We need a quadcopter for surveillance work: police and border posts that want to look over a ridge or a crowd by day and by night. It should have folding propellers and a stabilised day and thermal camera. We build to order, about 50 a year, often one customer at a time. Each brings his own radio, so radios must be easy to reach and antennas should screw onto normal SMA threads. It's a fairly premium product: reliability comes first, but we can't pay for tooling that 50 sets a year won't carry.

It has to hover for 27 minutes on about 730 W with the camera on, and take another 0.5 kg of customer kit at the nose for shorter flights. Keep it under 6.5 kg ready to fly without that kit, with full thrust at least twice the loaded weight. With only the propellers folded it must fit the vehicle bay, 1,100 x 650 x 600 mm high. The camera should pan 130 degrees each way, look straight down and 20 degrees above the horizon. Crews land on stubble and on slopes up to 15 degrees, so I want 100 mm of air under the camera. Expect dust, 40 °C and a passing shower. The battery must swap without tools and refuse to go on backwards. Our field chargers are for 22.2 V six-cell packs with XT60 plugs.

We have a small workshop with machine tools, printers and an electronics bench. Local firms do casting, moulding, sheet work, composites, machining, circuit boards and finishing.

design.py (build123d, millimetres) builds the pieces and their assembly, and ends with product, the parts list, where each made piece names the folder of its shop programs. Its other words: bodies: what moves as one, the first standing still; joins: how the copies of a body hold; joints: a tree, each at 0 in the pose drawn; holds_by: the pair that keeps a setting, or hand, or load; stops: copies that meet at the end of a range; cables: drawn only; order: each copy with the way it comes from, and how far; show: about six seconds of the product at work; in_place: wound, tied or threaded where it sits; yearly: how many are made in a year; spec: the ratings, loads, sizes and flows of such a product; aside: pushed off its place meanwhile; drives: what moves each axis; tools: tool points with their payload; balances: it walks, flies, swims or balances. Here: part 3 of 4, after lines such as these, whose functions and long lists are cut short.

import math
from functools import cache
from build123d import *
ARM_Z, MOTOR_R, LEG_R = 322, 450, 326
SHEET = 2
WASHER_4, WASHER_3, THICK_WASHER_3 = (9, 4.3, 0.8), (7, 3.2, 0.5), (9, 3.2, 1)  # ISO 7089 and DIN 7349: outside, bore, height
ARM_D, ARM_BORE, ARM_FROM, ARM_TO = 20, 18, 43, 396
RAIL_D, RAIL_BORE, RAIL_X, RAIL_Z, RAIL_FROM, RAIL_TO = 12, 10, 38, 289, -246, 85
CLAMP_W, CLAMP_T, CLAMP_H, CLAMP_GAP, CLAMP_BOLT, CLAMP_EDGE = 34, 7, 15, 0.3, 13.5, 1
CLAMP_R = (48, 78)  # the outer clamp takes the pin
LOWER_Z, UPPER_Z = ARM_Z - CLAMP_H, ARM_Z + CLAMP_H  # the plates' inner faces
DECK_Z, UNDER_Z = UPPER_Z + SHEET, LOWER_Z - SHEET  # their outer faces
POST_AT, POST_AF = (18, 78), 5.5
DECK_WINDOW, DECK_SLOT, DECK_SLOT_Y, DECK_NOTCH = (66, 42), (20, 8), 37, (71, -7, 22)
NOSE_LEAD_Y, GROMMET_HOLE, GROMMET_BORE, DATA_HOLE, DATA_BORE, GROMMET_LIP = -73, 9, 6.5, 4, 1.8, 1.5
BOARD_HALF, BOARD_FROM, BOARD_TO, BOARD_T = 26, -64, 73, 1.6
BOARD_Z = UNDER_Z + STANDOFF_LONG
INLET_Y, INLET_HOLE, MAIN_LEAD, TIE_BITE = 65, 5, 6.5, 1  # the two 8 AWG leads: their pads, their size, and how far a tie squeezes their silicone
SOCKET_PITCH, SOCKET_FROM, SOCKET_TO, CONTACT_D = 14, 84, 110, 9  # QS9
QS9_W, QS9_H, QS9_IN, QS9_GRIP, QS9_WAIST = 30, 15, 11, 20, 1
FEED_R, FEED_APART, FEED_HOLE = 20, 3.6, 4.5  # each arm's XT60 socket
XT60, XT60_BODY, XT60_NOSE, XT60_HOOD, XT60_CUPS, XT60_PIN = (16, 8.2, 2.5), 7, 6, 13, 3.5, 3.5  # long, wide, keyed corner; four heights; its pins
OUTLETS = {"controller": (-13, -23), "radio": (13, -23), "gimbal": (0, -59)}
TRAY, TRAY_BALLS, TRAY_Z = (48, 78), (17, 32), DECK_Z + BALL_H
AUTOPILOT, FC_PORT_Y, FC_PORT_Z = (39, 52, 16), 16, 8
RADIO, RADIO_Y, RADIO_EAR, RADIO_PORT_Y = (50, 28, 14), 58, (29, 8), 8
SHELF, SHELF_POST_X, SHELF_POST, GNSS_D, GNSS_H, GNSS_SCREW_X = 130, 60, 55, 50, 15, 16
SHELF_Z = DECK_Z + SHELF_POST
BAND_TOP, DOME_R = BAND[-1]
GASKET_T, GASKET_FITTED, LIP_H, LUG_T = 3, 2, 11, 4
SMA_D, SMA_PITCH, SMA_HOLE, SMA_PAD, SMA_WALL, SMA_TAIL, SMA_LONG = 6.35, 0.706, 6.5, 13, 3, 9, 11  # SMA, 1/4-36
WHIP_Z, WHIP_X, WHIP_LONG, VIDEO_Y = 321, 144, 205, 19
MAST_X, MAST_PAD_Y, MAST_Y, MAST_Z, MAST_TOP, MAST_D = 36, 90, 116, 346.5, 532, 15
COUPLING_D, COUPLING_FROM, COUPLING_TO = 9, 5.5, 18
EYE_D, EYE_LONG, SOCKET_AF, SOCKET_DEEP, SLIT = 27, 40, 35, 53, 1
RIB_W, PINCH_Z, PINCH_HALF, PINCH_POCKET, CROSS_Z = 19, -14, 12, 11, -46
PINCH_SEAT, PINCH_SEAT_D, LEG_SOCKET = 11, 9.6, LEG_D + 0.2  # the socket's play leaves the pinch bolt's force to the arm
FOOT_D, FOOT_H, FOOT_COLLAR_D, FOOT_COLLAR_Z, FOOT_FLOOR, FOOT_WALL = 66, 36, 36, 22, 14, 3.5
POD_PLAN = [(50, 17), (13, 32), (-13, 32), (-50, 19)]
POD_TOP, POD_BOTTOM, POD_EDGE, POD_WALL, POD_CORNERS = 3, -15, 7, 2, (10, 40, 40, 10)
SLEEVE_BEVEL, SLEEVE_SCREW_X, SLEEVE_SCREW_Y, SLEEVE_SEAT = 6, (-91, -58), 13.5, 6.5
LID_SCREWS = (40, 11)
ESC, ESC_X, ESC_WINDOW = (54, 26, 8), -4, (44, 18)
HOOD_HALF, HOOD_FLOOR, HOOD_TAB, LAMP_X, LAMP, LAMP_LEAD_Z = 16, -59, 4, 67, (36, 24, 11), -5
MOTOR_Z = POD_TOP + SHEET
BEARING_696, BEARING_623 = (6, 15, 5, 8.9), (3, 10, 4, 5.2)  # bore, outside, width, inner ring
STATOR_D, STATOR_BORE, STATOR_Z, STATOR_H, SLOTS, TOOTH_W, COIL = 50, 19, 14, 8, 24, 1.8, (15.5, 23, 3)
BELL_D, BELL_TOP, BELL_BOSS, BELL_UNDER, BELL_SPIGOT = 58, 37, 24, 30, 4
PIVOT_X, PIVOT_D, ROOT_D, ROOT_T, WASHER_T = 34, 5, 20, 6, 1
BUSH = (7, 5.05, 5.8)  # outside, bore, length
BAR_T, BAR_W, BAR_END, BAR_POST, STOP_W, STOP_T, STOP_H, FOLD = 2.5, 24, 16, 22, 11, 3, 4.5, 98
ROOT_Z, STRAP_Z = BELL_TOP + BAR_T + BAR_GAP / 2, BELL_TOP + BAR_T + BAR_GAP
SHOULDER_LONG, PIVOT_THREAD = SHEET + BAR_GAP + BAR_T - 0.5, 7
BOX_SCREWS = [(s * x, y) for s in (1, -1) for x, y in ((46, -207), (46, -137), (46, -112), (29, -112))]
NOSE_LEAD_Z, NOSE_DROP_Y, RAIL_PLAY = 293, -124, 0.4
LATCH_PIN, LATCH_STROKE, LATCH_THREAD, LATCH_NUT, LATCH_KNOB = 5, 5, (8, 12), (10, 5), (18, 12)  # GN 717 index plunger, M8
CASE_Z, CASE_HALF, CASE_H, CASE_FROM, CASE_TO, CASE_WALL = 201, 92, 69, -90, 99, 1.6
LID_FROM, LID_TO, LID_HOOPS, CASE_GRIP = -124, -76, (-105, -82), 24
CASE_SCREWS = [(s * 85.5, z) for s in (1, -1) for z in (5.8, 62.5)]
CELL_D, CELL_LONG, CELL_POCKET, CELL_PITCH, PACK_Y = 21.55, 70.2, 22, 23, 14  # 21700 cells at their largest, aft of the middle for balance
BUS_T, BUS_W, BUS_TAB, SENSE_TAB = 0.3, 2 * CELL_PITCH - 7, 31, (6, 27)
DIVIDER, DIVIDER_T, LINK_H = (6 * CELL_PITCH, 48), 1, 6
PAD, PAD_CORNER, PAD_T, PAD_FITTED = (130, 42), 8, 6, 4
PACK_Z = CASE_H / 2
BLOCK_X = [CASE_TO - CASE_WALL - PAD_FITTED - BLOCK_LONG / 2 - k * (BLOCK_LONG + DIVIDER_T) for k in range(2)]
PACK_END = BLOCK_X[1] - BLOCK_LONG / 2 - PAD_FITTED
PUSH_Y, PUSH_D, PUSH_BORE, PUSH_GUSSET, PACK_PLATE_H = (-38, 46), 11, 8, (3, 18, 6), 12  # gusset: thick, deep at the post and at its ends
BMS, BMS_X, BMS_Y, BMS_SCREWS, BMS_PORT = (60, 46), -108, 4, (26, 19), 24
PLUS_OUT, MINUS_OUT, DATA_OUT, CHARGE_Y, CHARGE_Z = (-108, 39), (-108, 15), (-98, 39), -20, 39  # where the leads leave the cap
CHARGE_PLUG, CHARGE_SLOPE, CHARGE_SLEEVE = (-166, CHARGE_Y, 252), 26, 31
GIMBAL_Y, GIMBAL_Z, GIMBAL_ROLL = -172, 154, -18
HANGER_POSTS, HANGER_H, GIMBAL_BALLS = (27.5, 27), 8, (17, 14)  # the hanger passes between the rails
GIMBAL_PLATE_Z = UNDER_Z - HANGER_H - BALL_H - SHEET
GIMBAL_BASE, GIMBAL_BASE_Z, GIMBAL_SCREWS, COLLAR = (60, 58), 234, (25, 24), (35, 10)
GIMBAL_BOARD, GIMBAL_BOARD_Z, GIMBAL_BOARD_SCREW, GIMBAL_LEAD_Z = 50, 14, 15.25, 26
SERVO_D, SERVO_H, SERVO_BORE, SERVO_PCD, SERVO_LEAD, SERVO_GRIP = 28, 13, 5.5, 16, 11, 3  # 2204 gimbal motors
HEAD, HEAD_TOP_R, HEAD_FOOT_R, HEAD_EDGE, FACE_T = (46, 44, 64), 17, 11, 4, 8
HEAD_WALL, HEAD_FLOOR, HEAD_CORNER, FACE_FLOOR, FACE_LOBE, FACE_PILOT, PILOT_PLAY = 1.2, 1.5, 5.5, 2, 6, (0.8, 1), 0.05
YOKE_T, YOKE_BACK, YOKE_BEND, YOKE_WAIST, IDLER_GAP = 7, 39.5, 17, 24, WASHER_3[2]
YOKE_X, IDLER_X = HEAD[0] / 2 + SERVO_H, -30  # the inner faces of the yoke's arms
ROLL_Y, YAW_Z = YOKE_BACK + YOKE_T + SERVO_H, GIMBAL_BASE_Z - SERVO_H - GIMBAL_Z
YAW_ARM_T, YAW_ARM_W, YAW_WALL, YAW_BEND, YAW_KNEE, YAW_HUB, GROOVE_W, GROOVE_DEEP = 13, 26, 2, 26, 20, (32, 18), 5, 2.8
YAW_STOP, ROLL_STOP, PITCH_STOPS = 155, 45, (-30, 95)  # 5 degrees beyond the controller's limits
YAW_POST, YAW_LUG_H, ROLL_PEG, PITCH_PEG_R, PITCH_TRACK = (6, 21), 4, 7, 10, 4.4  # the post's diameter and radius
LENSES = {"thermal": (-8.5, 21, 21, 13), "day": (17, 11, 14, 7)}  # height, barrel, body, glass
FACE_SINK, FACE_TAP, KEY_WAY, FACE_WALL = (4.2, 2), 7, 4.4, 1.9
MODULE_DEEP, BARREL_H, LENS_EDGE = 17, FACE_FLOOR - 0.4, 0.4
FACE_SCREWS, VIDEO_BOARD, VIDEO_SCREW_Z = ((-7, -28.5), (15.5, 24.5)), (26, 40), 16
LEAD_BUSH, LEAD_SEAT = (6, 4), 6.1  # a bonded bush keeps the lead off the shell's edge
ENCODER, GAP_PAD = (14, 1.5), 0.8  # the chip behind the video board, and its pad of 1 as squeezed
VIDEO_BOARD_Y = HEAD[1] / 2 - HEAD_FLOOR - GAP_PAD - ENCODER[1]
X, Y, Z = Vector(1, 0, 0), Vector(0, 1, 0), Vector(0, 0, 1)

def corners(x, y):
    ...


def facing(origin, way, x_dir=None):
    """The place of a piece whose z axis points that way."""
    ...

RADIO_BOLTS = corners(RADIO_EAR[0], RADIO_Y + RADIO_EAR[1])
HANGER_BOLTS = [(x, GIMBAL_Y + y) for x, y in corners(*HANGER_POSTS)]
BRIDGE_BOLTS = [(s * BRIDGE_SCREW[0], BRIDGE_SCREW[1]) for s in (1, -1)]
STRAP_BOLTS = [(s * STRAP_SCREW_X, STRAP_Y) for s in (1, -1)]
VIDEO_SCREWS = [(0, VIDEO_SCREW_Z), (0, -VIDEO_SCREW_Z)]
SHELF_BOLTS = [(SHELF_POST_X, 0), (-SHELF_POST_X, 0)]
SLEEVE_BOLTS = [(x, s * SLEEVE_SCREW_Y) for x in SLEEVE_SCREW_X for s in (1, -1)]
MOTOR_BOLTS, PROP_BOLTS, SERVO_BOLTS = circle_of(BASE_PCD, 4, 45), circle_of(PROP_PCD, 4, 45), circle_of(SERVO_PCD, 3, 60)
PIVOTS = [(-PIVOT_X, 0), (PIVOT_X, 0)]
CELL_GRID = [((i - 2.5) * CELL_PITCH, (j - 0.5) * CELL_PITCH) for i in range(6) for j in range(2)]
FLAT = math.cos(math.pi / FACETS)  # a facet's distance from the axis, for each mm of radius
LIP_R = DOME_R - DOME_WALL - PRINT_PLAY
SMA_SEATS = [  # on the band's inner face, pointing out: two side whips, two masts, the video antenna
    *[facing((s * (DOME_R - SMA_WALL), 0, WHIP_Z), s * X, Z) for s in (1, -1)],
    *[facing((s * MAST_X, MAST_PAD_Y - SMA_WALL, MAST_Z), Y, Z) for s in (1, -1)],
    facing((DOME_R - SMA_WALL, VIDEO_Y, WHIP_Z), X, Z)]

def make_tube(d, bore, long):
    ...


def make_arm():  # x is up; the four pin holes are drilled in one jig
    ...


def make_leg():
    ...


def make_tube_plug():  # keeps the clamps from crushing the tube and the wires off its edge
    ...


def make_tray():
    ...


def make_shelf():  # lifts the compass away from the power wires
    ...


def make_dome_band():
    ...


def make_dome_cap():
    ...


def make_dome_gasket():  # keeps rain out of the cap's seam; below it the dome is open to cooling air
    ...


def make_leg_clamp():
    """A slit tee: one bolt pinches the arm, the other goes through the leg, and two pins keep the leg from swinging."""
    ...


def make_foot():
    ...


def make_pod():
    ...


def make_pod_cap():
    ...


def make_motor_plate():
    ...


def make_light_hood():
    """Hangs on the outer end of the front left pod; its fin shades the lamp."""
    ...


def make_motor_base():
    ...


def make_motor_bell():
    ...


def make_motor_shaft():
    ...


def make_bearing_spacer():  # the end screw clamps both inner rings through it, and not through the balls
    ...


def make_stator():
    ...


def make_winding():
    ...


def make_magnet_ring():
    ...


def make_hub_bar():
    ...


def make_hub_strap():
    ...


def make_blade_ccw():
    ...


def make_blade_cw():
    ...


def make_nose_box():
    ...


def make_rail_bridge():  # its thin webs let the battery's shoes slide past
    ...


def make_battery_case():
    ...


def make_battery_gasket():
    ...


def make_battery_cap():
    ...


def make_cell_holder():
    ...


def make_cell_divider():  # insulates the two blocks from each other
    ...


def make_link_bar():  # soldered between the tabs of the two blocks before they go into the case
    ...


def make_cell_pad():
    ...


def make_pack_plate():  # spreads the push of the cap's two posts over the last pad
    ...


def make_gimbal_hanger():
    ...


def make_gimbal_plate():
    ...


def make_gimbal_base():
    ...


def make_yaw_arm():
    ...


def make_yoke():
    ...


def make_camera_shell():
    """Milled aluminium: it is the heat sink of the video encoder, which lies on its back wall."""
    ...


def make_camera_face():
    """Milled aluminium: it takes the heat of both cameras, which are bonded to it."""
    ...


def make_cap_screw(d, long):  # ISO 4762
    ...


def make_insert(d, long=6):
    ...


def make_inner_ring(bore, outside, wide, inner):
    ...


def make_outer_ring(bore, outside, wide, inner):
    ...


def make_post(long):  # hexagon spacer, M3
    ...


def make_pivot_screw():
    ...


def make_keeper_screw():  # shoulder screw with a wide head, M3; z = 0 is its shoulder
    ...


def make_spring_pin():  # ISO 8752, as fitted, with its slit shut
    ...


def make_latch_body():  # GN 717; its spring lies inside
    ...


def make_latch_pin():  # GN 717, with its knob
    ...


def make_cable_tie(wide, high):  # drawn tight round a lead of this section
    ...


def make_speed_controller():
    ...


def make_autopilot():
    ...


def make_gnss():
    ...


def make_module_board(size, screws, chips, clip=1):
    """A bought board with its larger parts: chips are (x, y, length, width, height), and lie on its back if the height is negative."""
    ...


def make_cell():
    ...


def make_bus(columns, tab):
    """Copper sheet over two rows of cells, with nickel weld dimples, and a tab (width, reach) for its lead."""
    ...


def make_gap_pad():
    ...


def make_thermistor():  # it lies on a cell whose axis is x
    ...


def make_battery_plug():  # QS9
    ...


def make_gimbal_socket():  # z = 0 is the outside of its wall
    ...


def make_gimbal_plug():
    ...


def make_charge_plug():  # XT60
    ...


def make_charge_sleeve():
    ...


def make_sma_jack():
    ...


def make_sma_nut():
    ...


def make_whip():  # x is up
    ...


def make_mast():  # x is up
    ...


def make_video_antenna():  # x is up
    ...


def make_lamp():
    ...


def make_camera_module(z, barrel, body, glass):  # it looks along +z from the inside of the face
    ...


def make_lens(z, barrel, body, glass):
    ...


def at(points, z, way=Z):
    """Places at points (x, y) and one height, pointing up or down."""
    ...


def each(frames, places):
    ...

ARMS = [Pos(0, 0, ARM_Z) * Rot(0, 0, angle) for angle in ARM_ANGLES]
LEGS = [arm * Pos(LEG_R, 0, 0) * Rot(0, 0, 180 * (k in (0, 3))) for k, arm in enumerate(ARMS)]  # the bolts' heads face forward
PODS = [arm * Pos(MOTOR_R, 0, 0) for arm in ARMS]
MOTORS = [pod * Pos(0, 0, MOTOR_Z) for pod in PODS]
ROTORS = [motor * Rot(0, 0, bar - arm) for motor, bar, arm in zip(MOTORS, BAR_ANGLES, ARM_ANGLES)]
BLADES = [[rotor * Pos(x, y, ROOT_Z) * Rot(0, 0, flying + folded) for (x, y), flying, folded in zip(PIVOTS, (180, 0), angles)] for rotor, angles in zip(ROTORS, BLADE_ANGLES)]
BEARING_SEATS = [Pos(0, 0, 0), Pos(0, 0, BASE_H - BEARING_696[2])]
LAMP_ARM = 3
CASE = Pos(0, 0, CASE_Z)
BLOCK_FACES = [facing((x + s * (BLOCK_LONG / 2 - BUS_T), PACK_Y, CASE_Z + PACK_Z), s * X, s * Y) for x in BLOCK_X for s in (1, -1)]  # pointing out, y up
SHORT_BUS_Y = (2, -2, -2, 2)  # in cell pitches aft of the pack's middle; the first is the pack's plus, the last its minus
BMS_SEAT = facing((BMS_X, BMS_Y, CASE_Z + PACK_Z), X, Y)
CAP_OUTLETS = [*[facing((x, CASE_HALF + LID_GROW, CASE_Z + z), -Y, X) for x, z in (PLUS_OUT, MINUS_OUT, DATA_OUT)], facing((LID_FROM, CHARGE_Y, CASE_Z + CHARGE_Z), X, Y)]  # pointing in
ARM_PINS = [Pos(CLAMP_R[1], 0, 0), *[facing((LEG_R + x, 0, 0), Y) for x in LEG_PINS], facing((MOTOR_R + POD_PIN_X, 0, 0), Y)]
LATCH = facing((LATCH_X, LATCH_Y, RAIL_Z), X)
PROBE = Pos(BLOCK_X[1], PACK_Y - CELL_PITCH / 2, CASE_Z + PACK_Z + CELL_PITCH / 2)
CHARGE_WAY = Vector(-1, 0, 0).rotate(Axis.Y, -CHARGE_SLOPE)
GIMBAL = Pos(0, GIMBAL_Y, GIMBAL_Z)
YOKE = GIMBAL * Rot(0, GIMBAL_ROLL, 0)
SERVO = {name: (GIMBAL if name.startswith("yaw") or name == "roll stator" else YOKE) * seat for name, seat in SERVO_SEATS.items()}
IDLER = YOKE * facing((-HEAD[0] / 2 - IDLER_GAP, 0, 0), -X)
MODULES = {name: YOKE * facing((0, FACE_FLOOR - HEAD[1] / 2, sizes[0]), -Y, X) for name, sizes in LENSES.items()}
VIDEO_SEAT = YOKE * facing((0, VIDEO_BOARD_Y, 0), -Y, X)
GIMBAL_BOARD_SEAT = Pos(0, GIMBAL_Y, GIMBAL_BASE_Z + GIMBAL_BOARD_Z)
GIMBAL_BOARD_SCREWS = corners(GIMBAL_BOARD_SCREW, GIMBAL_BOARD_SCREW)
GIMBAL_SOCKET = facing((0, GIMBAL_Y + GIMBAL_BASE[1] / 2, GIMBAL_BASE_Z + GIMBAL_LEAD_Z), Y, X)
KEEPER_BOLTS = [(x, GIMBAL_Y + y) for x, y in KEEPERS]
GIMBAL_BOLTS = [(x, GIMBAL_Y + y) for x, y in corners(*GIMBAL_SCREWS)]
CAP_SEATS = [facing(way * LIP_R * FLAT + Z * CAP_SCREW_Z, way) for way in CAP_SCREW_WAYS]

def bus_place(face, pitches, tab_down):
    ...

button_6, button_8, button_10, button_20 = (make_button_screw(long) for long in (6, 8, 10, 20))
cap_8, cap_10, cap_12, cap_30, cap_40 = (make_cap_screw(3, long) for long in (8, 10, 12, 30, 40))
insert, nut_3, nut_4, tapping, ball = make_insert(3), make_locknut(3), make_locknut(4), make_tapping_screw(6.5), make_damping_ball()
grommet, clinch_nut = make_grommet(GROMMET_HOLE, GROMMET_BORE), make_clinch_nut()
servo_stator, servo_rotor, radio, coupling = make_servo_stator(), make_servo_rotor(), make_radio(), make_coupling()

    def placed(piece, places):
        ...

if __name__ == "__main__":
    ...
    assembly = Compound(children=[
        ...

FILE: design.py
        *placed(make_cable_tie(MAIN_LEAD - TIE_BITE, MAIN_LEAD - TIE_BITE), each(CAP_OUTLETS[:2], [Pos(0, 0, SHEET + GROMMET_LIP)])),  # Lead tie
        CAP_OUTLETS[3] * Pos(0, 0, SHEET + GROMMET_LIP) * make_cable_tie(5.7, 2.8),  # Charge tie-1
        *placed(ball, at(corners(*TRAY_BALLS), DECK_Z)),  # Tray ball
        Pos(0, 0, TRAY_Z) * make_tray(),  # Tray-1
        Pos(0, 0, TRAY_Z + SHEET) * make_autopilot(),  # Flight controller-1
        Pos(0, RADIO_Y, DECK_Z) * radio,  # Link radio-1
        Pos(0, -RADIO_Y, DECK_Z) * Rot(0, 0, 180) * radio,  # Control radio-1
        *placed(clinch_nut, at(RADIO_BOLTS, UPPER_Z, -Z)),  # Radio nut
        *placed(button_6, at(RADIO_BOLTS, DECK_Z + SHEET)),  # Radio screw
        *placed(make_post(SHELF_POST), at(SHELF_BOLTS, DECK_Z)),  # Shelf post
        *placed(button_8, at(SHELF_BOLTS, UPPER_Z, -Z) + at(SHELF_BOLTS, SHELF_Z + SHEET)),  # Shelf screw
        Pos(0, 0, SHELF_Z) * make_shelf(),  # Shelf-1
        Pos(0, 0, SHELF_Z + SHEET) * make_gnss(),  # Satellite receiver-1
        *placed(button_6, at([(GNSS_SCREW_X, 0), (-GNSS_SCREW_X, 0)], SHELF_Z, -Z)),  # Receiver screw
        Pos(0, 0, 0) * make_dome_band(),  # Dome band-1
        *placed(cap_12, at(corners(*POST_AT), DECK_Z + LUG_T)),  # Band screw
        *placed(insert, CAP_SEATS),  # Band insert
        Pos(0, 0, BAND_TOP - (GASKET_T - GASKET_FITTED) / 2) * make_dome_gasket(),  # Dome gasket-1
        Pos(0, 0, 0) * make_dome_cap(),  # Dome cap-1
        *placed(button_8, each(CAP_SEATS, [Pos(0, 0, (DOME_R - LIP_R) * FLAT)])),  # Dome screw
        *placed(make_sma_jack(), SMA_SEATS),  # Antenna socket
        *placed(make_sma_nut(), each(SMA_SEATS, [Pos(0, 0, SMA_WALL)])),  # Socket nut
        *placed(coupling, SMA_SEATS[:2]),  # Whip coupling
        *placed(make_whip(), SMA_SEATS[:2]),  # Whip antenna
        *placed(coupling, SMA_SEATS[2:4]),  # Mast coupling
        *placed(make_mast(), SMA_SEATS[2:4]),  # Mast antenna
        SMA_SEATS[4] * coupling,  # Video coupling-1
        SMA_SEATS[4] * make_video_antenna(),  # Video antenna-1
        *placed(make_arm(), each(ARMS, [facing((ARM_FROM, 0, 0), X, Z)])),  # Arm tube
        *placed(make_tube_plug(), each(ARMS, [facing((ARM_FROM, 0, 0), X, Z), facing((ARM_TO, 0, 0), -X, Z)])),  # Tube plug
        *placed(make_spring_pin(), each(ARMS, ARM_PINS)),  # Arm pin
        *placed(make_leg_clamp(), LEGS),  # Leg clamp
        *placed(make_tube(*WASHER_4), each(LEGS, [facing((0, s * PINCH_SEAT, PINCH_Z), s * Y) for s in (1, -1)])),  # Pinch washer
        *placed(make_cap_screw(4, 30), each(LEGS, [facing((0, PINCH_SEAT + WASHER_4[2], PINCH_Z), Y)])),  # Pinch bolt
        *placed(nut_4, each(LEGS, [facing((0, -PINCH_SEAT - WASHER_4[2], PINCH_Z), -Y)])),  # Pinch nut
        *placed(cap_40, each(LEGS, [facing((0, SOCKET_AF / 2, CROSS_Z), Y)])),  # Leg bolt
        *placed(nut_3, each(LEGS, [facing((0, -SOCKET_AF / 2, CROSS_Z), -Y)])),  # Leg nut
        *placed(make_leg(), each(LEGS, [Pos(0, 0, FOOT_FLOOR - ARM_Z)])),  # Leg tube
        *placed(make_foot(), each(LEGS, [Pos(0, 0, -ARM_Z)])),  # Foot
        *placed(make_pod(), PODS),  # Pod
        *placed(make_pod_cap(), PODS),  # Pod cap
        *placed(insert, each(PODS, at(SLEEVE_BOLTS, -CLAMP_GAP) + at(corners(*LID_SCREWS), POD_TOP))),  # Pod insert
        *placed(cap_12, each(PODS, at(SLEEVE_BOLTS, SLEEVE_SEAT))),  # Sleeve screw
        *placed(make_speed_controller(), each(PODS, [Pos(ESC_X, 0, POD_BOTTOM + POD_WALL)])),  # Speed controller
        *placed(make_motor_plate(), each(PODS, [Pos(0, 0, POD_TOP)])),  # Motor plate
        *placed(button_8, [pod * Pos(x, y, MOTOR_Z + SHEET * (k == LAMP_ARM and x > 0)) for k, pod in enumerate(PODS, 1) for x, y in corners(*LID_SCREWS)]),  # Plate screw
        PODS[LAMP_ARM - 1] * make_light_hood(),  # Light hood-1
        PODS[LAMP_ARM - 1] * Pos(LAMP_X, 0, HOOD_FLOOR) * make_lamp(),  # Navigation lamp-1
        *placed(make_motor_base(), MOTORS),  # Motor base
        *placed(cap_8, each(MOTORS, at(MOTOR_BOLTS, -SHEET, -Z))),  # Motor screw
        *placed(make_stator(), MOTORS),  # Stator
        *placed(make_winding(), MOTORS),  # Winding
        *placed(make_outer_ring(*BEARING_696), each(MOTORS, BEARING_SEATS)),  # Motor bearing outer
        *placed(make_inner_ring(*BEARING_696), each(ROTORS, BEARING_SEATS)),  # Motor bearing inner
        *placed(make_bearing_spacer(), each(ROTORS, [Pos(0, 0, BEARING_696[2])])),  # Bearing spacer
        *placed(make_motor_bell(), ROTORS),  # Motor bell
        *placed(make_magnet_ring(), ROTORS),  # Magnet ring
        *placed(make_motor_shaft(), ROTORS),  # Motor shaft
        *placed(make_tube(*THICK_WASHER_3), each(ROTORS, [facing((0, 0, 0), -Z)])),  # Shaft washer
        *placed(button_6, each(ROTORS, [facing((0, 0, -THICK_WASHER_3[2]), -Z)])),  # Shaft screw
        *placed(make_hub_bar(), each(ROTORS, [Pos(0, 0, BELL_TOP)])),  # Hub bar
        *placed(make_hub_strap(), each(ROTORS, [Pos(0, 0, STRAP_Z)])),  # Hub strap
        *placed(button_20, each(ROTORS, at(PROP_BOLTS, STRAP_Z + SHEET))),  # Hub screw
        *placed(make_pivot_screw(), each(ROTORS, at(PIVOTS, STRAP_Z + SHEET))),  # Pivot screw
        *placed(nut_4, each(ROTORS, at(PIVOTS, BELL_TOP, -Z))),  # Pivot nut
        *placed(make_tube(10, 5.3, WASHER_T), each(ROTORS, at(PIVOTS, BELL_TOP + BAR_T) + at(PIVOTS, STRAP_Z - WASHER_T))),  # Blade washer
        *placed(make_blade_ccw(), BLADES[0] + BLADES[2]),  # Blade CCW
        *placed(make_blade_cw(), BLADES[1] + BLADES[3]),  # Blade CW
        *placed(make_tube(*BUSH), each(sum(BLADES, []), [Pos(0, 0, -BUSH[2] / 2)])),  # Blade bush
        Pos(0, 0, 0) * make_nose_box(),  # Nose box-1
        *placed(insert, at(BOX_SCREWS, UNDER_Z)),  # Nose insert
        *placed(button_8, at(BOX_SCREWS, LOWER_Z)),  # Nose screw
        *placed(make_tube(RAIL_D, RAIL_BORE, RAIL_TO - RAIL_FROM), [facing((x, RAIL_FROM, RAIL_Z), Y) for x in (RAIL_X, -RAIL_X)]),  # Rail

        Pos(0, 0, 0) * make_rail_bridge(),  # Rail bridge-1
        *placed(insert, at(BRIDGE_BOLTS + STRAP_BOLTS, UNDER_Z)),  # Bridge insert
        *placed(button_8, at(BRIDGE_BOLTS, LOWER_Z)),  # Bridge screw
        LATCH * Pos(0, 0, LATCH_THREAD[1]) * make_insert(*LATCH_THREAD),  # Latch insert-1
        LATCH * make_latch_body(),  # Latch body-1
        LATCH * make_latch_pin(),  # Latch pin-1
        CASE * make_battery_case(),  # Battery case-1
        CASE * make_battery_cap(),  # Battery cap-1
        CASE * facing((CASE_FROM - (GASKET_FITTED + GASKET_T) / 2, 0, 0), X, Y) * make_battery_gasket(),  # Battery gasket-1
        *placed(insert, [CASE * facing((CASE_FROM, y, z), -X) for y, z in CASE_SCREWS]),  # Case insert
        *placed(cap_30, [CASE * facing((CASE_FROM - CASE_GRIP, y, z), -X) for y, z in CASE_SCREWS]),  # Case screw
        *placed(make_cell(), [facing((x, PACK_Y + y, CASE_Z + PACK_Z + z), X) for x in BLOCK_X for y, z in CELL_GRID]),  # Cell
        *placed(make_cell_holder(), [facing(face.position, -face.z_axis.direction, Y) for face in BLOCK_FACES]),  # Cell holder
        *placed(make_bus(2, (BUS_W, BUS_TAB)), [bus_place(face, y, k == 3) for k, (face, y) in enumerate(zip(BLOCK_FACES, SHORT_BUS_Y))]),  # Short bus
        *placed(make_bus(4, SENSE_TAB), [bus_place(face, -y / 2, k == 1) for k, (face, y) in enumerate(zip(BLOCK_FACES, SHORT_BUS_Y))]),  # Long bus
        BLOCK_FACES[2] * Pos(0, 0, BUS_T) * make_cell_divider(),  # Cell divider-1
        BLOCK_FACES[2] * Pos(SHORT_BUS_Y[2] * CELL_PITCH, BUS_TAB - LINK_H / 2, BUS_T) * make_link_bar(),  # Link bar-1
        *placed(make_cell_pad(), [facing((x, PACK_Y, CASE_Z + PACK_Z), X, Y) for x in (CASE_TO - CASE_WALL - PAD_FITTED / 2, PACK_END + PAD_FITTED / 2)]),  # Cell pad
        facing((PACK_END, PACK_Y, CASE_Z + PACK_Z), -X, Y) * make_pack_plate(),  # Pack plate-1
        PROBE * make_thermistor(),  # Thermistor-1
        BMS_SEAT * make_module_board(BMS, corners(*BMS_SCREWS), [(0, 0, 24, 30, 2), (-BMS_PORT, 0, 6, 22, 5), (BMS_PORT, 0, 8, 28, 5)]),  # Protection board-1
        *placed(tapping, each([BMS_SEAT], at(corners(*BMS_SCREWS), BOARD_T))),  # Protection screw
        Pos(0, SOCKET_TO, LOWER_Z) * make_battery_plug(),  # Battery plug-1
        facing(CHARGE_PLUG, CHARGE_WAY, Y) * Rot(0, 0, 60) * make_charge_plug(),  # Charge plug-1
        facing(CHARGE_PLUG, CHARGE_WAY, Y) * Rot(0, 0, 60) * make_charge_sleeve(),  # Charge sleeve-1
        Pos(0, GIMBAL_Y, UNDER_Z - HANGER_H) * make_gimbal_hanger(),  # Gimbal hanger-1
        *placed(insert, at(HANGER_BOLTS, UNDER_Z)),  # Hanger insert
        *placed(button_8, at(HANGER_BOLTS, LOWER_Z)),  # Hanger screw
        *placed(ball, at([(x, GIMBAL_Y + y) for x, y in corners(*GIMBAL_BALLS)], GIMBAL_PLATE_Z + SHEET)),  # Gimbal ball
        Pos(0, GIMBAL_Y, GIMBAL_PLATE_Z) * make_gimbal_plate(),  # Gimbal plate-1
        *placed(clinch_nut, at(KEEPER_BOLTS, GIMBAL_PLATE_Z, -Z)),  # Keeper nut
        *placed(make_keeper_screw(), at(KEEPER_BOLTS, GIMBAL_PLATE_Z + SHEET)),  # Keeper screw
        *placed(button_8, at(GIMBAL_BOLTS, GIMBAL_PLATE_Z + SHEET)),  # Gimbal screw
        *placed(insert, at(GIMBAL_BOLTS, GIMBAL_PLATE_Z)),  # Gimbal insert
        Pos(0, GIMBAL_Y, GIMBAL_BASE_Z) * make_gimbal_base(),  # Gimbal base-1
        GIMBAL_SOCKET * make_gimbal_socket(),  # Gimbal socket-1
        GIMBAL_SOCKET * make_gimbal_plug(),  # Gimbal plug-1
        GIMBAL_BOARD_SEAT * make_module_board((GIMBAL_BOARD, GIMBAL_BOARD), GIMBAL_BOARD_SCREWS, [(0, -4, 10, 10, 1.5), (0, 10, 14, 5, 4), (-17, 0, 6, 18, 1.5), (17, 0, 6, 18, 1.5)], 10),  # Gimbal board-1
        *placed(tapping, each([GIMBAL_BOARD_SEAT], at(GIMBAL_BOARD_SCREWS, BOARD_T))),  # Gimbal board screw
        SERVO["yaw stator"] * servo_stator,  # Yaw stator-1
        SERVO["yaw rotor"] * servo_rotor,  # Yaw rotor-1
        SERVO["roll stator"] * servo_stator,  # Roll stator-1
        SERVO["roll rotor"] * servo_rotor,  # Roll rotor-1
        SERVO["pitch stator"] * servo_stator,  # Pitch stator-1
        SERVO["pitch rotor"] * servo_rotor,  # Pitch rotor-1
        *placed(make_cap_screw(2, 6), each(SERVO.values(), at(SERVO_BOLTS, SERVO_GRIP))),  # Gimbal motor screw
        GIMBAL * make_yaw_arm(),  # Yaw arm-1
        YOKE * make_yoke(),  # Yoke-1
        IDLER * make_outer_ring(*BEARING_623),  # Idler bearing outer-1
        IDLER * make_inner_ring(*BEARING_623),  # Idler bearing inner-1
        IDLER * Pos(0, 0, -IDLER_GAP) * make_tube(*WASHER_3),  # Idler washer-1
        IDLER * Pos(0, 0, BEARING_623[2]) * cap_10,  # Idler screw-1
        YOKE * facing((-HEAD[0] / 2, PITCH_PEG_R, 0), -X) * make_cap_screw(2, 4),  # Pitch stop screw-1
        YOKE * make_camera_shell(),  # Camera shell-1
        SERVO["pitch rotor"] * make_tube(*LEAD_BUSH, SERVO_GRIP),  # Lead bush-1
        YOKE * make_camera_face(),  # Camera face-1
        *placed(make_cap_screw(2, 12), [YOKE * facing((x, FACE_SINK[1] - HEAD[1] / 2, z), -Y) for x, z in FACE_SCREWS]),  # Face screw
        MODULES["thermal"] * make_camera_module(*LENSES["thermal"]),  # Thermal camera-1
        MODULES["thermal"] * make_lens(*LENSES["thermal"]),  # Thermal lens-1
        MODULES["day"] * make_camera_module(*LENSES["day"]),  # Day camera-1
        MODULES["day"] * make_lens(*LENSES["day"]),  # Day lens-1
        VIDEO_SEAT * make_module_board(VIDEO_BOARD, VIDEO_SCREWS, [(0, 0, ENCODER[0], ENCODER[0], -ENCODER[1]), (9, 0, 4, 10, 3), (-2, 7, 12, 3, 1.5), (-2, -9, 12, 3, 1.5)]),  # Video board-1
        VIDEO_SEAT * Pos(0, 0, -ENCODER[1]) * make_gap_pad(),  # Gap pad-1
        *placed(make_cap_screw(2, 5), each([VIDEO_SEAT], at(VIDEO_SCREWS, BOARD_T))),  # Video board screw
    ])


# ---------------------------------------------------------------- wiring

RED, BLACK, WHITE, COAX = "#b8231f rubber", "black rubber", "white rubber", "#9a6a3a plastic"


def spot(place, *point):
    return (place * Pos(*point)).position


def lead(d, finish, *stations):
    """A cable along straight runs between stations (a point on the frame, or a body and a point), bent at 3.5 diameters."""
    stations = [s if isinstance(s, tuple) and isinstance(s[0], str) else ("frame", s) for s in stations]
    points = [Vector(point) for _, point in stations]
    ways = [(b - a).normalized() for a, b in zip(points, points[1:])]
    through = [(stations[0][0], points[0], ways[0])]
    for (body, _), point, before, after in zip(stations[1:], points[1:], ways, ways[1:]):
        back = 3.5 * d * math.tan(math.radians(before.get_angle(after)) / 2)
        through += [(body, point - before * back, before), (body, point + after * back, after)] if back > 0.5 else [(body, point, (before + after).normalized())]
    through.append((stations[-1][0], points[-1], ways[-1]))
    return {"d": d, "finish": finish, "through": [[body, list(point), list(way)] for body, point, way in through]}


def arm_leads(arm, pod, motor):
    """Two 14 AWG feeds from the arm's plug and a signal lead, beside the hub's pin and under the others; three phase leads up to the stator."""
    top, terminal = POD_BOTTOM + POD_WALL + ESC[2], ESC_X - ESC[0] / 2 + 6
    cups, past = BOARD_Z + BOARD_T + XT60_BODY + XT60_HOOD + 1.9 - ARM_Z, CLAMP_R[1] + 10
    leads = [lead(3.5, colour, *[spot(arm, r, s * FEED_APART, z) for r, z in ((FEED_R + 2, cups), (FEED_R + 7, cups), (ARM_FROM - 4.5, 2), (past + 40, 2))],
                  spot(arm, past + 120, s * 1.9, -3.6), spot(pod, terminal - 14, s * 1.9, -3.6), spot(pod, terminal, s * 3, top + 1.7))
             for s, colour in ((1, RED), (-1, BLACK))]
    riser = spot(arm, ARM_FROM - 11, 0, 0)
    port = (math.copysign(AUTOPILOT[0] / 2, riser.X), riser.Y, FC_PORT)
    leads.append(lead(1.8, WHITE, port, (riser.X, riser.Y, FC_PORT), spot(arm, ARM_FROM - 11, 0, -3), spot(arm, ARM_FROM + 20, 2.7, -3), spot(arm, past, 2.7, -3),
                      *[spot(arm, r, 5, -2.7) for r in (past + 30, past + 50, ARM_TO)], spot(pod, terminal - 14, 5, -2.7), spot(pod, terminal, 6.5, top + 0.9)))
    return leads + [lead(2.2, BLACK, spot(motor, 20, y, STATOR_Z - COIL[2]), spot(pod, 20, y, top + 1.2), spot(pod, ESC_X + 8, y, top + 1.1)) for y in (-2.6, 0, 2.6)]


def gimbal_leads():
    """Three phase wires to each motor, and a bundle to the video board, through the hollow shafts."""
    under, top, back = GIMBAL_BASE_Z + GIMBAL_BOARD_Z - GIMBAL_Z, YAW_Z - YAW_HUB[1] / 2, ROLL_Y + YAW_ARM_T / 2
    yoke_back, yoke_side = YOKE_BACK + 1.5, YOKE_X + 1.8

    def arc(place, body, centre, r, lift):
        return [(body, spot(place, *lift(centre[0] + r * math.sin(a), centre[1] + r * math.cos(a)))) for a in (0.1, math.pi / 6, math.pi / 3, math.pi / 2 - 0.1)]

    def yaw_run(x):
        r = (YAW_BEND + YAW_KNEE) / 2
        return [spot(GIMBAL, x, 0, under), spot(GIMBAL, x, 0, YAW_Z + SERVO_H), ("yaw", spot(GIMBAL, x, 0, top)),
                *arc(GIMBAL, "yaw", (back - r, top - r), r, lambda y, z: (x, y, z))]

    def roll_run(s):
        r = YOKE_BEND + 1.5
        return [*yaw_run(s), ("yaw", spot(GIMBAL, s, back, s)), ("roll", spot(YOKE, s, yoke_back, s)), *arc(YOKE, "roll", (yoke_side - r, yoke_back - r), r, lambda x, y: (x, y, s))]

    phases, video = (-0.65, 0, 0.65), 1.2
    return [*[lead(0.6, BLACK, spot(GIMBAL, x, SERVO_LEAD, under), spot(GIMBAL, x, SERVO_LEAD, YAW_Z + SERVO_H)) for x in phases],
            *[lead(0.6, BLACK, *yaw_run(lane), ("yaw", spot(GIMBAL, lane, back, 24)), ("yaw", spot(GIMBAL, x, back, SERVO_LEAD)), ("yaw", spot(GIMBAL, x, ROLL_Y, SERVO_LEAD)))
              for lane, x in zip((-2.1, -1.5, 2.1), phases)],
            *[lead(0.6, BLACK, *roll_run(lane), ("roll", spot(YOKE, yoke_side, SERVO_LEAD + 4, lane)), ("roll", spot(YOKE, YOKE_X, SERVO_LEAD, lane))) for lane in (-0.9, -0.3, 0.3)],
            lead(1, BLACK, *roll_run(video), ("roll", spot(YOKE, yoke_side, 0, video)), ("pitch", spot(YOKE, 9, 0, video)), ("pitch", spot(YOKE, 9, VIDEO_BOARD_Y - BOARD_T - 3, video))),
            *[lead(0.5, COAX, ("pitch", spot(YOKE, -2, FACE_FLOOR - HEAD[1] / 2 + MODULE_DEEP, z)), ("pitch", spot(YOKE, -2, VIDEO_BOARD_Y - BOARD_T - 1.5, z_board))) for z, z_board in ((-9, -9), (13, 7))]]


def battery_leads():
    """The main leads run straight from the end busbars to the plug. The protection board takes a charge pair, five sense leads and the thermistor's pair, and gives a data lead."""
    middle, plug_z, plug_y = CASE_Z + PACK_Z, LOWER_Z + QS9_H / 2, SOCKET_TO + QS9_GRIP
    face_x, port, front = [face.position.X for face in BLOCK_FACES], BMS_X + BOARD_T + 5, PACK_END - PACK_PLATE_H - 3
    lane, over, beside = PACK_Y + 2 * CELL_PITCH - 7, BUS_TAB - 2.5, SENSE_TAB[1] - 1
    sleeve_end, charge_z, inside = Vector(CHARGE_PLUG), CASE_Z + CHARGE_Z, CASE_FROM - 2
    ends = [(RED, face_x[0], 1, CAP_OUTLETS[0], 23), (BLACK, face_x[3], -1, CAP_OUTLETS[1], 33)]  # colour, busbar, above or below the cells, outlet, loop behind the plug
    taps = [(x, PACK_Y - y / 2 * CELL_PITCH + 3 * (k == 0), -1 if k == 1 else 1) for k, (x, y) in enumerate(zip(face_x, SHORT_BUS_Y))] + [(face_x[2], PACK_Y - 2 * CELL_PITCH, 1)]
    data_x, _, data_z = CAP_OUTLETS[2].position

    def main(colour, x, s, outlet, loop):
        out_x, _, out_z = outlet.position
        return lead(MAIN_LEAD, colour, (x, lane, middle + s * over), (front, lane, middle + s * over), (out_x, lane + 2, out_z), spot(outlet, 0, 0, SHEET + GROMMET_LIP + 1),
                    (out_x, plug_y + loop, out_z), (-s * SOCKET_PITCH / 2, plug_y + loop, plug_z), (-s * SOCKET_PITCH / 2, plug_y, plug_z))

    def to_board(y, z):
        return (inside, BMS_Y + y, middle + z), (port, BMS_Y + y, middle + z)

    return [
        *[main(*end) for end in ends],
        *[lead(2.2, colour, (x, lane - 9, middle + s * beside), (front, lane - 9, middle + s * beside), *to_board(BMS_PORT, 11 * s)) for colour, x, s, _, _ in ends],
        *[lead(1.2, WHITE, (x, y, middle + s * beside), (x - 10, y + 2 * (k == 0), middle + s * beside), (front - 2 * k, y + 2 * (k == 0), middle + s * beside), *to_board(-BMS_PORT, 9 - 3 * k))
          for k, (x, y, s) in enumerate(taps)],
        *[lead(0.6, BLACK, spot(PROBE, -5, s, CELL_D / 2 + 0.8), spot(PROBE, -20, s, 15), spot(PROBE, -56, s, 15), *to_board(-BMS_PORT, s - 7)) for s in (0.5, -0.5)],
        lead(DATA_BORE, WHITE, *reversed(to_board(BMS_PORT, -3)), (inside, PUSH_Y[1], middle - 10), (data_x, CASE_HALF - 18, data_z), (data_x, plug_y + 12, data_z),
             (-20, plug_y + 12, plug_z + 12), (0, plug_y + 12, plug_z + 5.5), (0, plug_y, plug_z + 5.5)),
        *[lead(2.8, colour, (BMS_X, CHARGE_Y + y, charge_z), (LID_FROM - 6, CHARGE_Y + y, charge_z), sleeve_end - CHARGE_WAY * 17 + Y * y, sleeve_end + Y * y) for y, colour in ((-1.45, RED), (1.45, BLACK))]]


def hub_leads():
    board, duct, side = BOARD_Z + BOARD_T, UPPER_Z - 5, AUTOPILOT[0] / 2
    radio_x, radio_front, radio_top = RADIO[0] / 2 + 2, RADIO_Y - RADIO[1] / 2, DECK_Z + RADIO[2]
    jack, riser = DOME_R - SMA_WALL - SMA_TAIL, DECK_NOTCH[0] + 4
    gimbal_in, gimbal_board, wall = GIMBAL_BASE_Z + GIMBAL_LEAD_Z, GIMBAL_BASE_Z + GIMBAL_BOARD_Z + BOARD_T + 4, GIMBAL_SOCKET.position.Y
    data_z, low = LOWER_Z + QS9_H / 2 + 5.5, board + 3.5

    def to_gimbal(x):
        return [(x, NOSE_LEAD_Y, duct), (x, NOSE_LEAD_Y, NOSE_LEAD_Z), (x, NOSE_DROP_Y, NOSE_LEAD_Z), (x, NOSE_DROP_Y, gimbal_in), (x, wall + 7, gimbal_in)]

    return [
        *[lead(MAIN_LEAD, colour, *[(s * SOCKET_PITCH / 2, y, board + MAIN_LEAD / 2) for y in (INLET_Y, SOCKET_FROM)]) for s, colour in ((-1, RED), (1, BLACK))],
        lead(DATA_BORE, WHITE, (0, SOCKET_FROM, data_z), (0, 54, data_z), (BOARD_HALF + 0.5, 34, low), (BOARD_HALF + 0.5, 0, low), (side + 9, 0, FC_PORT), (side, 0, FC_PORT)),
        lead(2, RED, (*OUTLETS["controller"], board), (*OUTLETS["controller"], ARM_Z), (-2, -12, DECK_Z + 5), (-side - 9, 0, DECK_Z + 5), (-side - 9, 0, FC_PORT), (-side, 0, FC_PORT)),
        lead(1.8, RED, (*OUTLETS["radio"], board), (*OUTLETS["radio"], ARM_Z), (3, -16, duct), (5, DECK_SLOT_Y, duct), (5, DECK_SLOT_Y, MAST_Z), (5, radio_front, MAST_Z)),
        lead(1.8, RED, (1.3, OUTLETS["gimbal"][1], board), (1.3, OUTLETS["gimbal"][1], duct), *to_gimbal(1.3)),
        lead(1.8, BLACK, (-4, radio_front, MAST_Z), (-4, DECK_SLOT_Y, MAST_Z), (-4, DECK_SLOT_Y, duct), *to_gimbal(-1.3)),
        *[lead(1.8, colour, (x, wall - 6, gimbal_in), (x, GIMBAL_Y + 10, gimbal_in), (x, GIMBAL_Y + 10, gimbal_board)) for x, colour in ((1.3, RED), (-1.3, BLACK))],
        lead(2, WHITE, (0, 0, TRAY_Z + SHEET + AUTOPILOT[2]), (0, 0, SHELF_Z + SHEET)),
        *[lead(1.8, WHITE, (0, s * AUTOPILOT[1] / 2, FC_PORT), (0, s * RADIO_Y, FC_PORT), (0, s * RADIO_Y, radio_top)) for s in (1, -1)],
        *[lead(1.8, COAX, (s * MAST_X, MAST_PAD_Y - SMA_WALL - SMA_TAIL, MAST_Z), (s * MAST_X, RADIO_Y, MAST_Z), (s * radio_x, RADIO_Y, MAST_Z)) for s in (1, -1)],
        *[lead(1.8, COAX, (s * jack, y, WHIP_Z), (s * riser, y, WHIP_Z), (s * riser, y, MAST_Z), (s * 45, port, MAST_Z), (s * radio_x, port, MAST_Z))
          for s, y, port in ((1, 0, -RADIO_Y), (-1, 0, -RADIO_Y), (1, VIDEO_Y, RADIO_Y - RADIO_PORT_Y))],
        lead(1.8, BLACK, *[spot(PODS[LAMP_ARM - 1], *p) for p in ((ESC_X + ESC[0] / 2, 0, LAMP_LEAD_Z - 1), (POD_PLAN[0][0] + 3.5, 0, LAMP_LEAD_Z), (LAMP_X, 0, -43), (LAMP_X, 0, HOOD_FLOOR + 4))])]


FC_PORT = TRAY_Z + SHEET + FC_PORT_Z


# ---------------------------------------------------------------- product

def some(name, first, last=None):
    return [f"{name}-{k}" for k in range(first, (last or first) + 1)]


def share(name, k, count):
    """The k-th set of count copies."""
    return some(name, (k - 1) * count + 1, k * count)


def put(copies, way=None, travel=40):
    step = {"put": [copies] if isinstance(copies, str) else copies}
    return step if way is None else {**step, "from": list(way), "travel": travel}


def group(name, *steps):
    return {"group": name, "steps": list(steps)}


def joined(copies, to, how):
    return [[copy, to, how] for copy in copies]


def made(name, material, finish):
    return name, {"folder": name.lower().replace(" ", "_"), "material": material, "finish": finish}


def unit(name, what, finish, material, grams, **more):
    return name, {"bought": what, "finish": finish, "material": material, "grams": grams, **more}


def thread(d, pitch, start, end, male=False):
    return {"male": male, "d": d, "pitch": pitch, "from": list(start), "to": list(end)}


def blade(k, i):
    return f"Blade {'CCW' if k % 2 else 'CW'}-{(k - 1) // 2 * 2 + i}"


def bush(k, i):
    return share("Blade bush", k, 2)[i - 1]


def servo_screws(seat):
    return share("Gimbal motor screw", list(SERVO).index(seat) + 1, 3)


def arm_steps(k):
    out, side = ARMS[k - 1].x_axis.direction, LEGS[k - 1].y_axis.direction
    lower, upper = ([f"Motor bearing outer-{n}", f"Motor bearing inner-{n}"] for n in (2 * k - 1, 2 * k))
    hood, (hub_pin, *leg_pins, pod_pin) = [put("@light", out)] if k == LAMP_ARM else [], share("Arm pin", k, 4)
    return [
        group(f"bell {k}", put(f"Motor bell-{k}"), put(f"Motor shaft-{k}", Z, 45), put(f"Magnet ring-{k}", -Z)),
        group(f"motor {k}", put(f"Motor base-{k}"), put(lower, -Z, 15), put(f"Bearing spacer-{k}", Z, 30), put(upper, Z, 15), put([f"Stator-{k}", f"Winding-{k}"], Z, 25), put(f"@bell {k}", Z),
              put(f"Shaft washer-{k}", -Z, 10), put(f"Shaft screw-{k}", -Z, 15), put(f"Motor plate-{k}", -Z, 15), put(share("Motor screw", k, 4), -Z, 15)),
        group(f"pod {k}", put(f"Pod-{k}"), put(share("Pod insert", k, 8), Z, 15), put(f"Speed controller-{k}", Z, 25)),
        group(f"arm {k}", put(f"Arm tube-{k}"), put(f"Tube plug-{2 * k - 1}", -out, 50), put(f"Tube plug-{2 * k}", out, 50), put(f"Leg clamp-{k}", out, 100),
              put(hub_pin, Z, 30), put([*leg_pins, pod_pin], side, 30),
              put(f"Pinch washer-{2 * k - 1}", side, 15), put(f"Pinch bolt-{k}", side), put(f"Pinch washer-{2 * k}", -side, 15), put(f"Pinch nut-{k}", -side, 15),
              put(f"@pod {k}", -Z), put(f"Pod cap-{k}", Z, 25), put(share("Sleeve screw", k, 4), Z, 30),
              put(f"@motor {k}", Z, 25), *hood, put(share("Plate screw", k, 4), Z, 15)),
        group(f"leg {k}", put(f"Leg tube-{k}"), put(f"Foot-{k}", -Z, 30)),
        *[group(f"blade {k}.{i}", put(blade(k, i)), put(bush(k, i), Z, 10)) for i in (1, 2)],
        group(f"propeller {k}", put(f"Hub bar-{k}"), put(share("Blade washer", k, 4)[:2], Z, 15), *[put(f"@blade {k}.{i}", Z, 20) for i in (1, 2)], put(share("Blade washer", k, 4)[2:], Z, 15),
              put(f"Hub strap-{k}", Z, 15), put(share("Pivot screw", k, 2), Z, 25), put(share("Pivot nut", k, 2), -Z, 15))]


def leg_steps(k):
    side = LEGS[k - 1].y_axis.direction
    return [put(f"@leg {k}", -Z, 45), put(f"Leg bolt-{k}", side, 45), put(f"Leg nut-{k}", -side, 15)]


def block_steps(k):
    return group(f"block {k}", put(f"Cell holder-{2 * k - 1}"), put(share("Cell", k, 12), -X, 20), put(f"Cell holder-{2 * k}", -X, 20),
                 put([f"Short bus-{2 * k - 1}", f"Long bus-{2 * k - 1}"], X, 10), put([f"Short bus-{2 * k}", f"Long bus-{2 * k}"], -X, 10), *[put("Thermistor-1", Z, 10)] * (k == 2))


def cell_welds():
    """Each cell is spot-welded to the busbar over each of its ends."""
    return [[f"Cell-{12 * (face // 2) + n}", f"{'Short' if abs(y - SHORT_BUS_Y[face] * CELL_PITCH) < CELL_PITCH else 'Long'} bus-{face + 1}", "weld"]
            for face in range(4) for n, (y, _) in enumerate(CELL_GRID, 1)]


FOUR = range(1, 5)
PITCH_WAY = YOKE.x_axis.direction
ALU, ANODISED, BLACK_PRINT, OLIVE, CARBON, GOLD = "aluminium 6061-T6", "#17181b anodised aluminium", "#1b1c1f plastic", "#3f4a33 paint", "#26272b plastic", "brass"
BRIGHT, DARK = "stainless steel", "blackened steel"
STANDARD = {  # name of the part, finish: the pieces that use it
    ("ISO7380 M3x6", BRIGHT): ("Board screw", "Radio screw", "Receiver screw", "Shaft screw"),
    ("ISO7380 M3x8", BRIGHT): ("Post screw", "Shelf screw", "Plate screw", "Nose screw", "Bridge screw", "Hanger screw", "Gimbal screw"),
    ("ISO7380 M3x8", DARK): ("Dome screw",), ("ISO7380 M3x10", BRIGHT): ("Strap screw",), ("ISO7380 M3x20", BRIGHT): ("Hub screw",), ("ISO4762 M3x40", DARK): ("Leg bolt",),
    ("ISO4762 M2x4", DARK): ("Pitch stop screw",), ("ISO4762 M2x5", DARK): ("Video board screw",), ("ISO4762 M2x6", DARK): ("Gimbal motor screw",), ("ISO4762 M2x12", DARK): ("Face screw",),
    ("ISO4762 M3x8", BRIGHT): ("Motor screw",), ("ISO4762 M3x10", DARK): ("Idler screw",),
    ("ISO4762 M3x12", DARK): ("Band screw", "Sleeve screw"), ("ISO4762 M3x30", DARK): ("Case screw",), ("ISO4762 M3x40", BRIGHT): ("Clamp bolt",),
    ("CLINCH M3", BRIGHT): ("Radio nut", "Keeper nut"), ("ISO7089 M4", DARK): ("Pinch washer",),
    ("ISO4762 M4x30", DARK): ("Pinch bolt",), ("ISO10511 M3", BRIGHT): ("Clamp nut", "Leg nut"), ("ISO10511 M4", DARK): ("Pinch nut", "Pivot nut"),
    ("ISO7089 M3", BRIGHT): ("Idler washer",), ("NYLON M5", "#8c8e93 plastic"): ("Blade washer",), ("STANDOFF M3x6", BRIGHT): ("Board standoff",),
    ("TAPPING 2.2x6.5", BRIGHT): ("Protection screw", "Gimbal board screw"),
    ("INSERT M3x6", GOLD): ("Band insert", "Pod insert", "Nose insert", "Bridge insert", "Case insert", "Hanger insert", "Gimbal insert"), ("INSERT M8x12", GOLD): ("Latch insert",),
    ("BEARING 696", "steel"): ("Motor bearing outer", "Motor bearing inner"), ("BEARING 623", "steel"): ("Idler bearing outer", "Idler bearing inner")}
PLUNGER_NAME = "index plunger GN 717, pin 5, M8, with its spring"
GIMBAL_RANGES = {"yaw": (-YAW_STOP, YAW_STOP), "roll": (-ROLL_STOP - GIMBAL_ROLL, ROLL_STOP - GIMBAL_ROLL), "pitch": PITCH_STOPS}
STATOR_NAME = "wound stator 5008, 24 slots, 420 rpm/V, 22.2 V 40 A"
SERVO_THREADS = [thread(2, 0.4, (x, y, 0), (x, y, -4)) for x, y in SERVO_BOLTS]
SMA_THREAD = [thread(SMA_D, SMA_PITCH, (0, 0, COUPLING_FROM), (0, 0, SMA_LONG))]
ANTENNAS = (("Whip", "hinged whip antenna 868 MHz, SMA", "#17181c plastic", 16), ("Mast", "elbow antenna 2.4 GHz 5 dBi, SMA", "#1d1d22 plastic", 22),
            ("Video", "mushroom antenna 5.8 GHz, SMA", "#8a7a68 plastic", 7))

product = {
    "name": "Surveillance quadcopter",
    "yearly": 50,
    "pieces": dict([
        *[made(name, ALU, ANODISED) for name in ("Lower plate", "Upper plate", "Tray", "Shelf", "Motor plate", "Hub strap", "Gimbal plate",
                                                 "Root clamp", "Hub bar", "Motor base", "Camera shell", "Camera face")],
        made("Motor bell", "aluminium 7075-T6", ANODISED), made("Bearing spacer", ALU, "aluminium"),
        *[made(name, "PA12", BLACK_PRINT) for name in ("Pod", "Pod cap", "Light hood", "Nose box", "Rail bridge", "Gimbal hanger", "Gimbal base",
                                                       "Yaw arm", "Yoke", "Socket strap")],
        made("Leg clamp", "PA12", "#d4d4d2 plastic"), made("Battery case", "PA12 FR", OLIVE), made("Battery cap", "PA12 FR", OLIVE),
        *[made(name, "PA12 FR", BLACK_PRINT) for name in ("Cell holder", "Pack plate")],  # flame-retardant, like the case
        made("Dome band", "PA12", "#69735f paint"), made("Dome cap", "PA12", "#222226 paint"),
        *[made(name, "foam", "black foam") for name in ("Dome gasket", "Battery gasket", "Cell pad")], made("Cell divider", "PC V0", "black plastic"), made("Link bar", "copper", "copper"), made("Power bar", "copper", "copper"),
        made("Blade CCW", "PA6-GF30", "#414246 plastic"), made("Blade CW", "PA6-GF30", "#414246 plastic"), made("Foot", "rubber EPDM", "black rubber"),
        made("Motor shaft", "stainless steel 303", BRIGHT), made("Tube plug", "acetal (POM)", "white plastic"), made("Power board", "FR4", "green plastic"),
        *[(name, {"bought": what, "finish": finish}) for (what, finish), names in STANDARD.items() for name in names],
        unit("Arm tube", "carbon fibre tube 20 x 18, cut to length and cross-drilled", CARBON, "carbon fibre", 33),
        unit("Leg tube", "carbon fibre tube 30 x 28, cut to length and cross-drilled", CARBON, "carbon fibre", 41),
        unit("Rail", "carbon fibre tube 12 x 10, cut to length", CARBON, "carbon fibre", 18),
        *[unit(name, f"hexagon spacer M3 x {long}", "aluminium", "aluminium", long / 17, threads=[thread(3, 0.5, (0, 0, 0), (0, 0, 10)), thread(3, 0.5, (0, 0, long), (0, 0, long - 10))])
          for name, long in (("Hub post", 2 * CLAMP_H), ("Shelf post", SHELF_POST))],
        unit("Pivot screw", "shoulder screw 5 x 12, M4", DARK, "steel", 3.5, threads=[thread(4, 0.7, (0, 0, -SHOULDER_LONG), (0, 0, -SHOULDER_LONG - PIVOT_THREAD), True)]),
        unit("Keeper screw", "wide-head shoulder screw 5 x 16, M3", BRIGHT, "stainless steel", 3.9, threads=[thread(3, 0.5, (0, 0, 0), (0, 0, -5), True)]),
        unit("Arm pin", "spring pin ISO 8752 3 x 26", BRIGHT, "stainless steel", 0.9), unit("Shaft washer", "thick washer DIN 7349 M3", BRIGHT, "stainless steel", 0.4),
        unit("Blade bush", "plain bush 5 x 7, cut to length", "bronze", "phosphor bronze", 0.9),
        unit("Latch body", PLUNGER_NAME, "zinc steel", "steel", 5, threads=[thread(LATCH_THREAD[0], 1.25, (0, 0, 0), (0, 0, LATCH_THREAD[1]), True)]),
        unit("Latch pin", PLUNGER_NAME, "black plastic", "stainless steel", 7),
        *[unit(name, "silicone damping ball 12 x 12", "black rubber", "silicone", 1.2) for name in ("Tray ball", "Gimbal ball")],
        unit("Grommet", "rubber grommet 9 x 6.5", "black rubber", "rubber", 0.4), unit("Data grommet", "rubber grommet 4 x 1.8", "black rubber", "rubber", 0.1),
        unit("Lead bush", "nylon tube 6 x 4, cut to length", "white plastic", "PA6", 0.1),
        *[unit(name, "cable tie 2.5 x 100", "black plastic", "PA6", 0.1) for name in ("Lead tie", "Charge tie")],  # strain relief behind the battery's grommets
        unit("Stator", STATOR_NAME, "steel", "electrical steel", 55), unit("Winding", STATOR_NAME, "copper", "copper", 28),
        unit("Magnet ring", "motor rotor ring 5008 with 28 magnets", DARK, "steel", 44),
        unit("Speed controller", "potted speed controller 6S 40 A with heat spreader, input capacitor and 5 V outlet", "#1f3d2a plastic", "aluminium", 26),
        unit("Flight controller", "flight controller 5 V 2.5 W with three inertial sensors and two barometers", "#c8641e plastic", "ABS", 39),
        unit("Link radio", "video and data radio 2.4 and 5.8 GHz, 7 to 28 V, 8 W", "aluminium", "aluminium", 42),
        unit("Control radio", "control and telemetry radio 868 MHz, 5 V 2 W", "aluminium", "aluminium", 30),
        unit("Satellite receiver", "GNSS receiver with compass and patch antenna, 5 V 0.5 W", "#2a2a2e plastic", "ABS", 32,
             threads=[thread(3, 0.5, (x, 0, 0), (x, 0, 6)) for x in (GNSS_SCREW_X, -GNSS_SCREW_X)]),
        unit("Antenna socket", "SMA bulkhead jack", GOLD, "brass", 3.5, threads=[thread(SMA_D, SMA_PITCH, (0, 0, 0), (0, 0, SMA_LONG), True)]),
        unit("Socket nut", "SMA nut 1/4-36 with toothed washer", GOLD, "brass", 0.4, threads=[thread(SMA_D, SMA_PITCH, (0, 0, 0), (0, 0, 2))]),
        *[unit(f"{name} coupling", what, "nickel", "brass", 3, threads=SMA_THREAD) for name, what, _, _ in ANTENNAS],
        *[unit(f"{name} antenna", what, finish, "ABS", grams) for name, what, finish, grams in ANTENNAS],
        unit("Navigation lamp", "green LED navigation lamp 5 V 1 W", "#7fae9f plastic", "PC", 7),
        unit("Cell", "lithium-ion cell 21700, 3.7 V 4.5 Ah 45 A", "#7d8791 plastic", "steel", 70),

        *[unit(name, f"copper busbar 0.3 with nickel weld dimples, 2 x {columns} for 21700 cells", "copper", "copper", grams) for name, columns, grams in (("Short bus", 2, 5.3), ("Long bus", 4, 9))],
        unit("Protection board", "battery protection board 6S with cell monitor, balancer, fused 15 A charge port, thermistor input and data port", "#1f5a34 plastic", "FR4", 16),
        unit("Thermistor", "NTC thermistor 10k", "black plastic", "epoxy", 0.2),
        unit("Battery socket", "QS9 socket with signal pins, 160 A continuous", "black plastic", "PA6", 18), unit("Battery plug", "QS9 anti-spark plug with signal pins, 160 A continuous", "black plastic", "PA6", 20),
        unit("Arm socket", "XT60 board socket, 30 A continuous, 60 A peak", "#e3b52c plastic", "PA6", 3.3), unit("Arm plug", "XT60 plug, 30 A continuous, 60 A peak", "#e3b52c plastic", "PA6", 3.4),
        unit("Gimbal socket", "keyed panel socket, 12 ways, 2 A each", "black plastic", "PA6", 0.8), unit("Gimbal plug", "keyed latching plug, 12 ways, 2 A each", "black plastic", "PA6", 0.8),
        unit("Charge plug", "XT60 plug with sleeve, 30 A", "#e3b52c plastic", "PA6", 4), unit("Charge sleeve", "XT60 plug with sleeve, 30 A", "black plastic", "PVC", 2),
        unit("Gimbal board", "three-axis gimbal controller 12 V 4.5 A, 1.5 A an axis", "#1f5a34 plastic", "FR4", 12),
        unit("Video board", "video encoder board with inertial sensor, 12 V 2 W", "#1f5a34 plastic", "FR4", 6), unit("Gap pad", "thermal gap pad 14 x 14 x 1, 3 W/mK", "#8c8e93 rubber", "silicone", 0.5),
        *[unit(f"{axis} {part}", "gimbal motor 2204 with hollow shaft, bearings and magnetic encoder, 12 V 0.8 A", ANODISED, "aluminium", grams, threads=SERVO_THREADS)
          for axis in ("Yaw", "Roll", "Pitch") for part, grams in (("stator", 14), ("rotor", 11))],
        unit("Thermal camera", "thermal camera core with lens, 5 V 0.8 W", "#101013 plastic", "aluminium", 19), unit("Thermal lens", "thermal camera core with lens, 5 V 0.8 W", "#5f8a6c paint", "glass", 1),
        unit("Day camera", "daylight camera module with lens, 5 V 0.6 W", "#101013 plastic", "aluminium", 5), unit("Day lens", "daylight camera module with lens, 5 V 0.6 W", "#15122a paint", "glass", 0.3)]),
    "bodies": {
        "frame": ["Lower plate-1"],
        **{f"rotor {k}": [copy for name, count in (("Motor bell", 1), ("Magnet ring", 1), ("Motor shaft", 1), ("Motor bearing inner", 2), ("Bearing spacer", 1), ("Shaft washer", 1), ("Shaft screw", 1), ("Hub bar", 1),
                                                    ("Hub strap", 1), ("Hub screw", 4), ("Pivot screw", 2), ("Pivot nut", 2), ("Blade washer", 4)) for copy in share(name, k, count)] for k in FOUR},
        **{f"blade {k}.{i}": [blade(k, i), bush(k, i)] for k in FOUR for i in (1, 2)},
        "latch": ["Latch pin-1"],
        "yaw": ["Yaw rotor-1", "Yaw arm-1", "Roll stator-1", *servo_screws("yaw rotor"), *servo_screws("roll stator")],
        "roll": ["Roll rotor-1", "Yoke-1", "Pitch stator-1", "Idler bearing outer-1", *servo_screws("roll rotor"), *servo_screws("pitch stator")],
        "pitch": ["Pitch rotor-1", "Camera shell-1", "Camera face-1", "Thermal camera-1", "Thermal lens-1", "Day camera-1", "Day lens-1", "Video board-1", "Idler bearing inner-1",
                  "Idler washer-1", "Idler screw-1", "Pitch stop screw-1", "Gap pad-1", "Lead bush-1", *some("Face screw", 1, 2), *some("Video board screw", 1, 2), *servo_screws("pitch rotor")]},
    "joins": [
        *[join for k in FOUR for join in (
            *joined(share("Root clamp", k, 2) + share("Root clamp", k + 4, 2) + [f"Leg clamp-{k}", f"Pod-{k}", f"Pod cap-{k}"], f"Arm tube-{k}", "clamp"),
            *joined(share("Tube plug", k, 2) + share("Arm pin", k, 4), f"Arm tube-{k}", "press"), *joined(share("Arm pin", k, 4)[1:3], f"Leg clamp-{k}", "press"),
            [f"Leg tube-{k}", f"Leg clamp-{k}", "clamp"], [f"Foot-{k}", f"Leg tube-{k}", "glue"],
            *joined(share("Motor bearing outer", k, 2), f"Motor base-{k}", "press"), [f"Stator-{k}", f"Motor base-{k}", "glue"], [f"Magnet ring-{k}", f"Motor bell-{k}", "glue"],
            [f"Motor bell-{k}", f"Motor shaft-{k}", "press"], *[[bush(k, i), blade(k, i), "press"] for i in (1, 2)], [f"Arm socket-{k}", "Power board-1", "solder"],
            *joined(share("Motor bearing inner", k, 2), f"Motor shaft-{k}", "press"))],  # a push fit by hand, which the end screw clamps
        *[join for k in FOUR for join in ([f"Shaft screw-{k}", f"Motor shaft-{k}", "glue"], *joined(share("Hub screw", k, 4), f"Motor bell-{k}", "glue"),
                                          *joined(share("Motor screw", k, 4), f"Motor base-{k}", "glue"))],
        *[join for seat in SERVO for join in joined(servo_screws(seat), f"{seat.capitalize()}-1", "glue")], ["Idler screw-1", "Camera shell-1", "glue"],
        *[[f"Keeper screw-{k}", f"Keeper nut-{k}", "glue"] for k in (1, 2)],
        *[join for k in FOUR for join in joined(share("Pod insert", k, 8), f"Pod-{k}", "press")],
        *[join for name, count, piece in (("Band", 3, "Dome band"), ("Nose", 8, "Nose box"), ("Bridge", 4, "Rail bridge"), ("Latch", 1, "Rail bridge"), ("Case", 4, "Battery case"),
                                          ("Hanger", 4, "Gimbal hanger"), ("Gimbal", 4, "Gimbal base"))
          for join in joined(some(f"{name} insert", 1, count), f"{piece}-1", "press")],
        *joined(some("Board standoff", 1, 4), "Lower plate-1", "press"), *joined(some("Radio nut", 1, 4), "Upper plate-1", "press"),
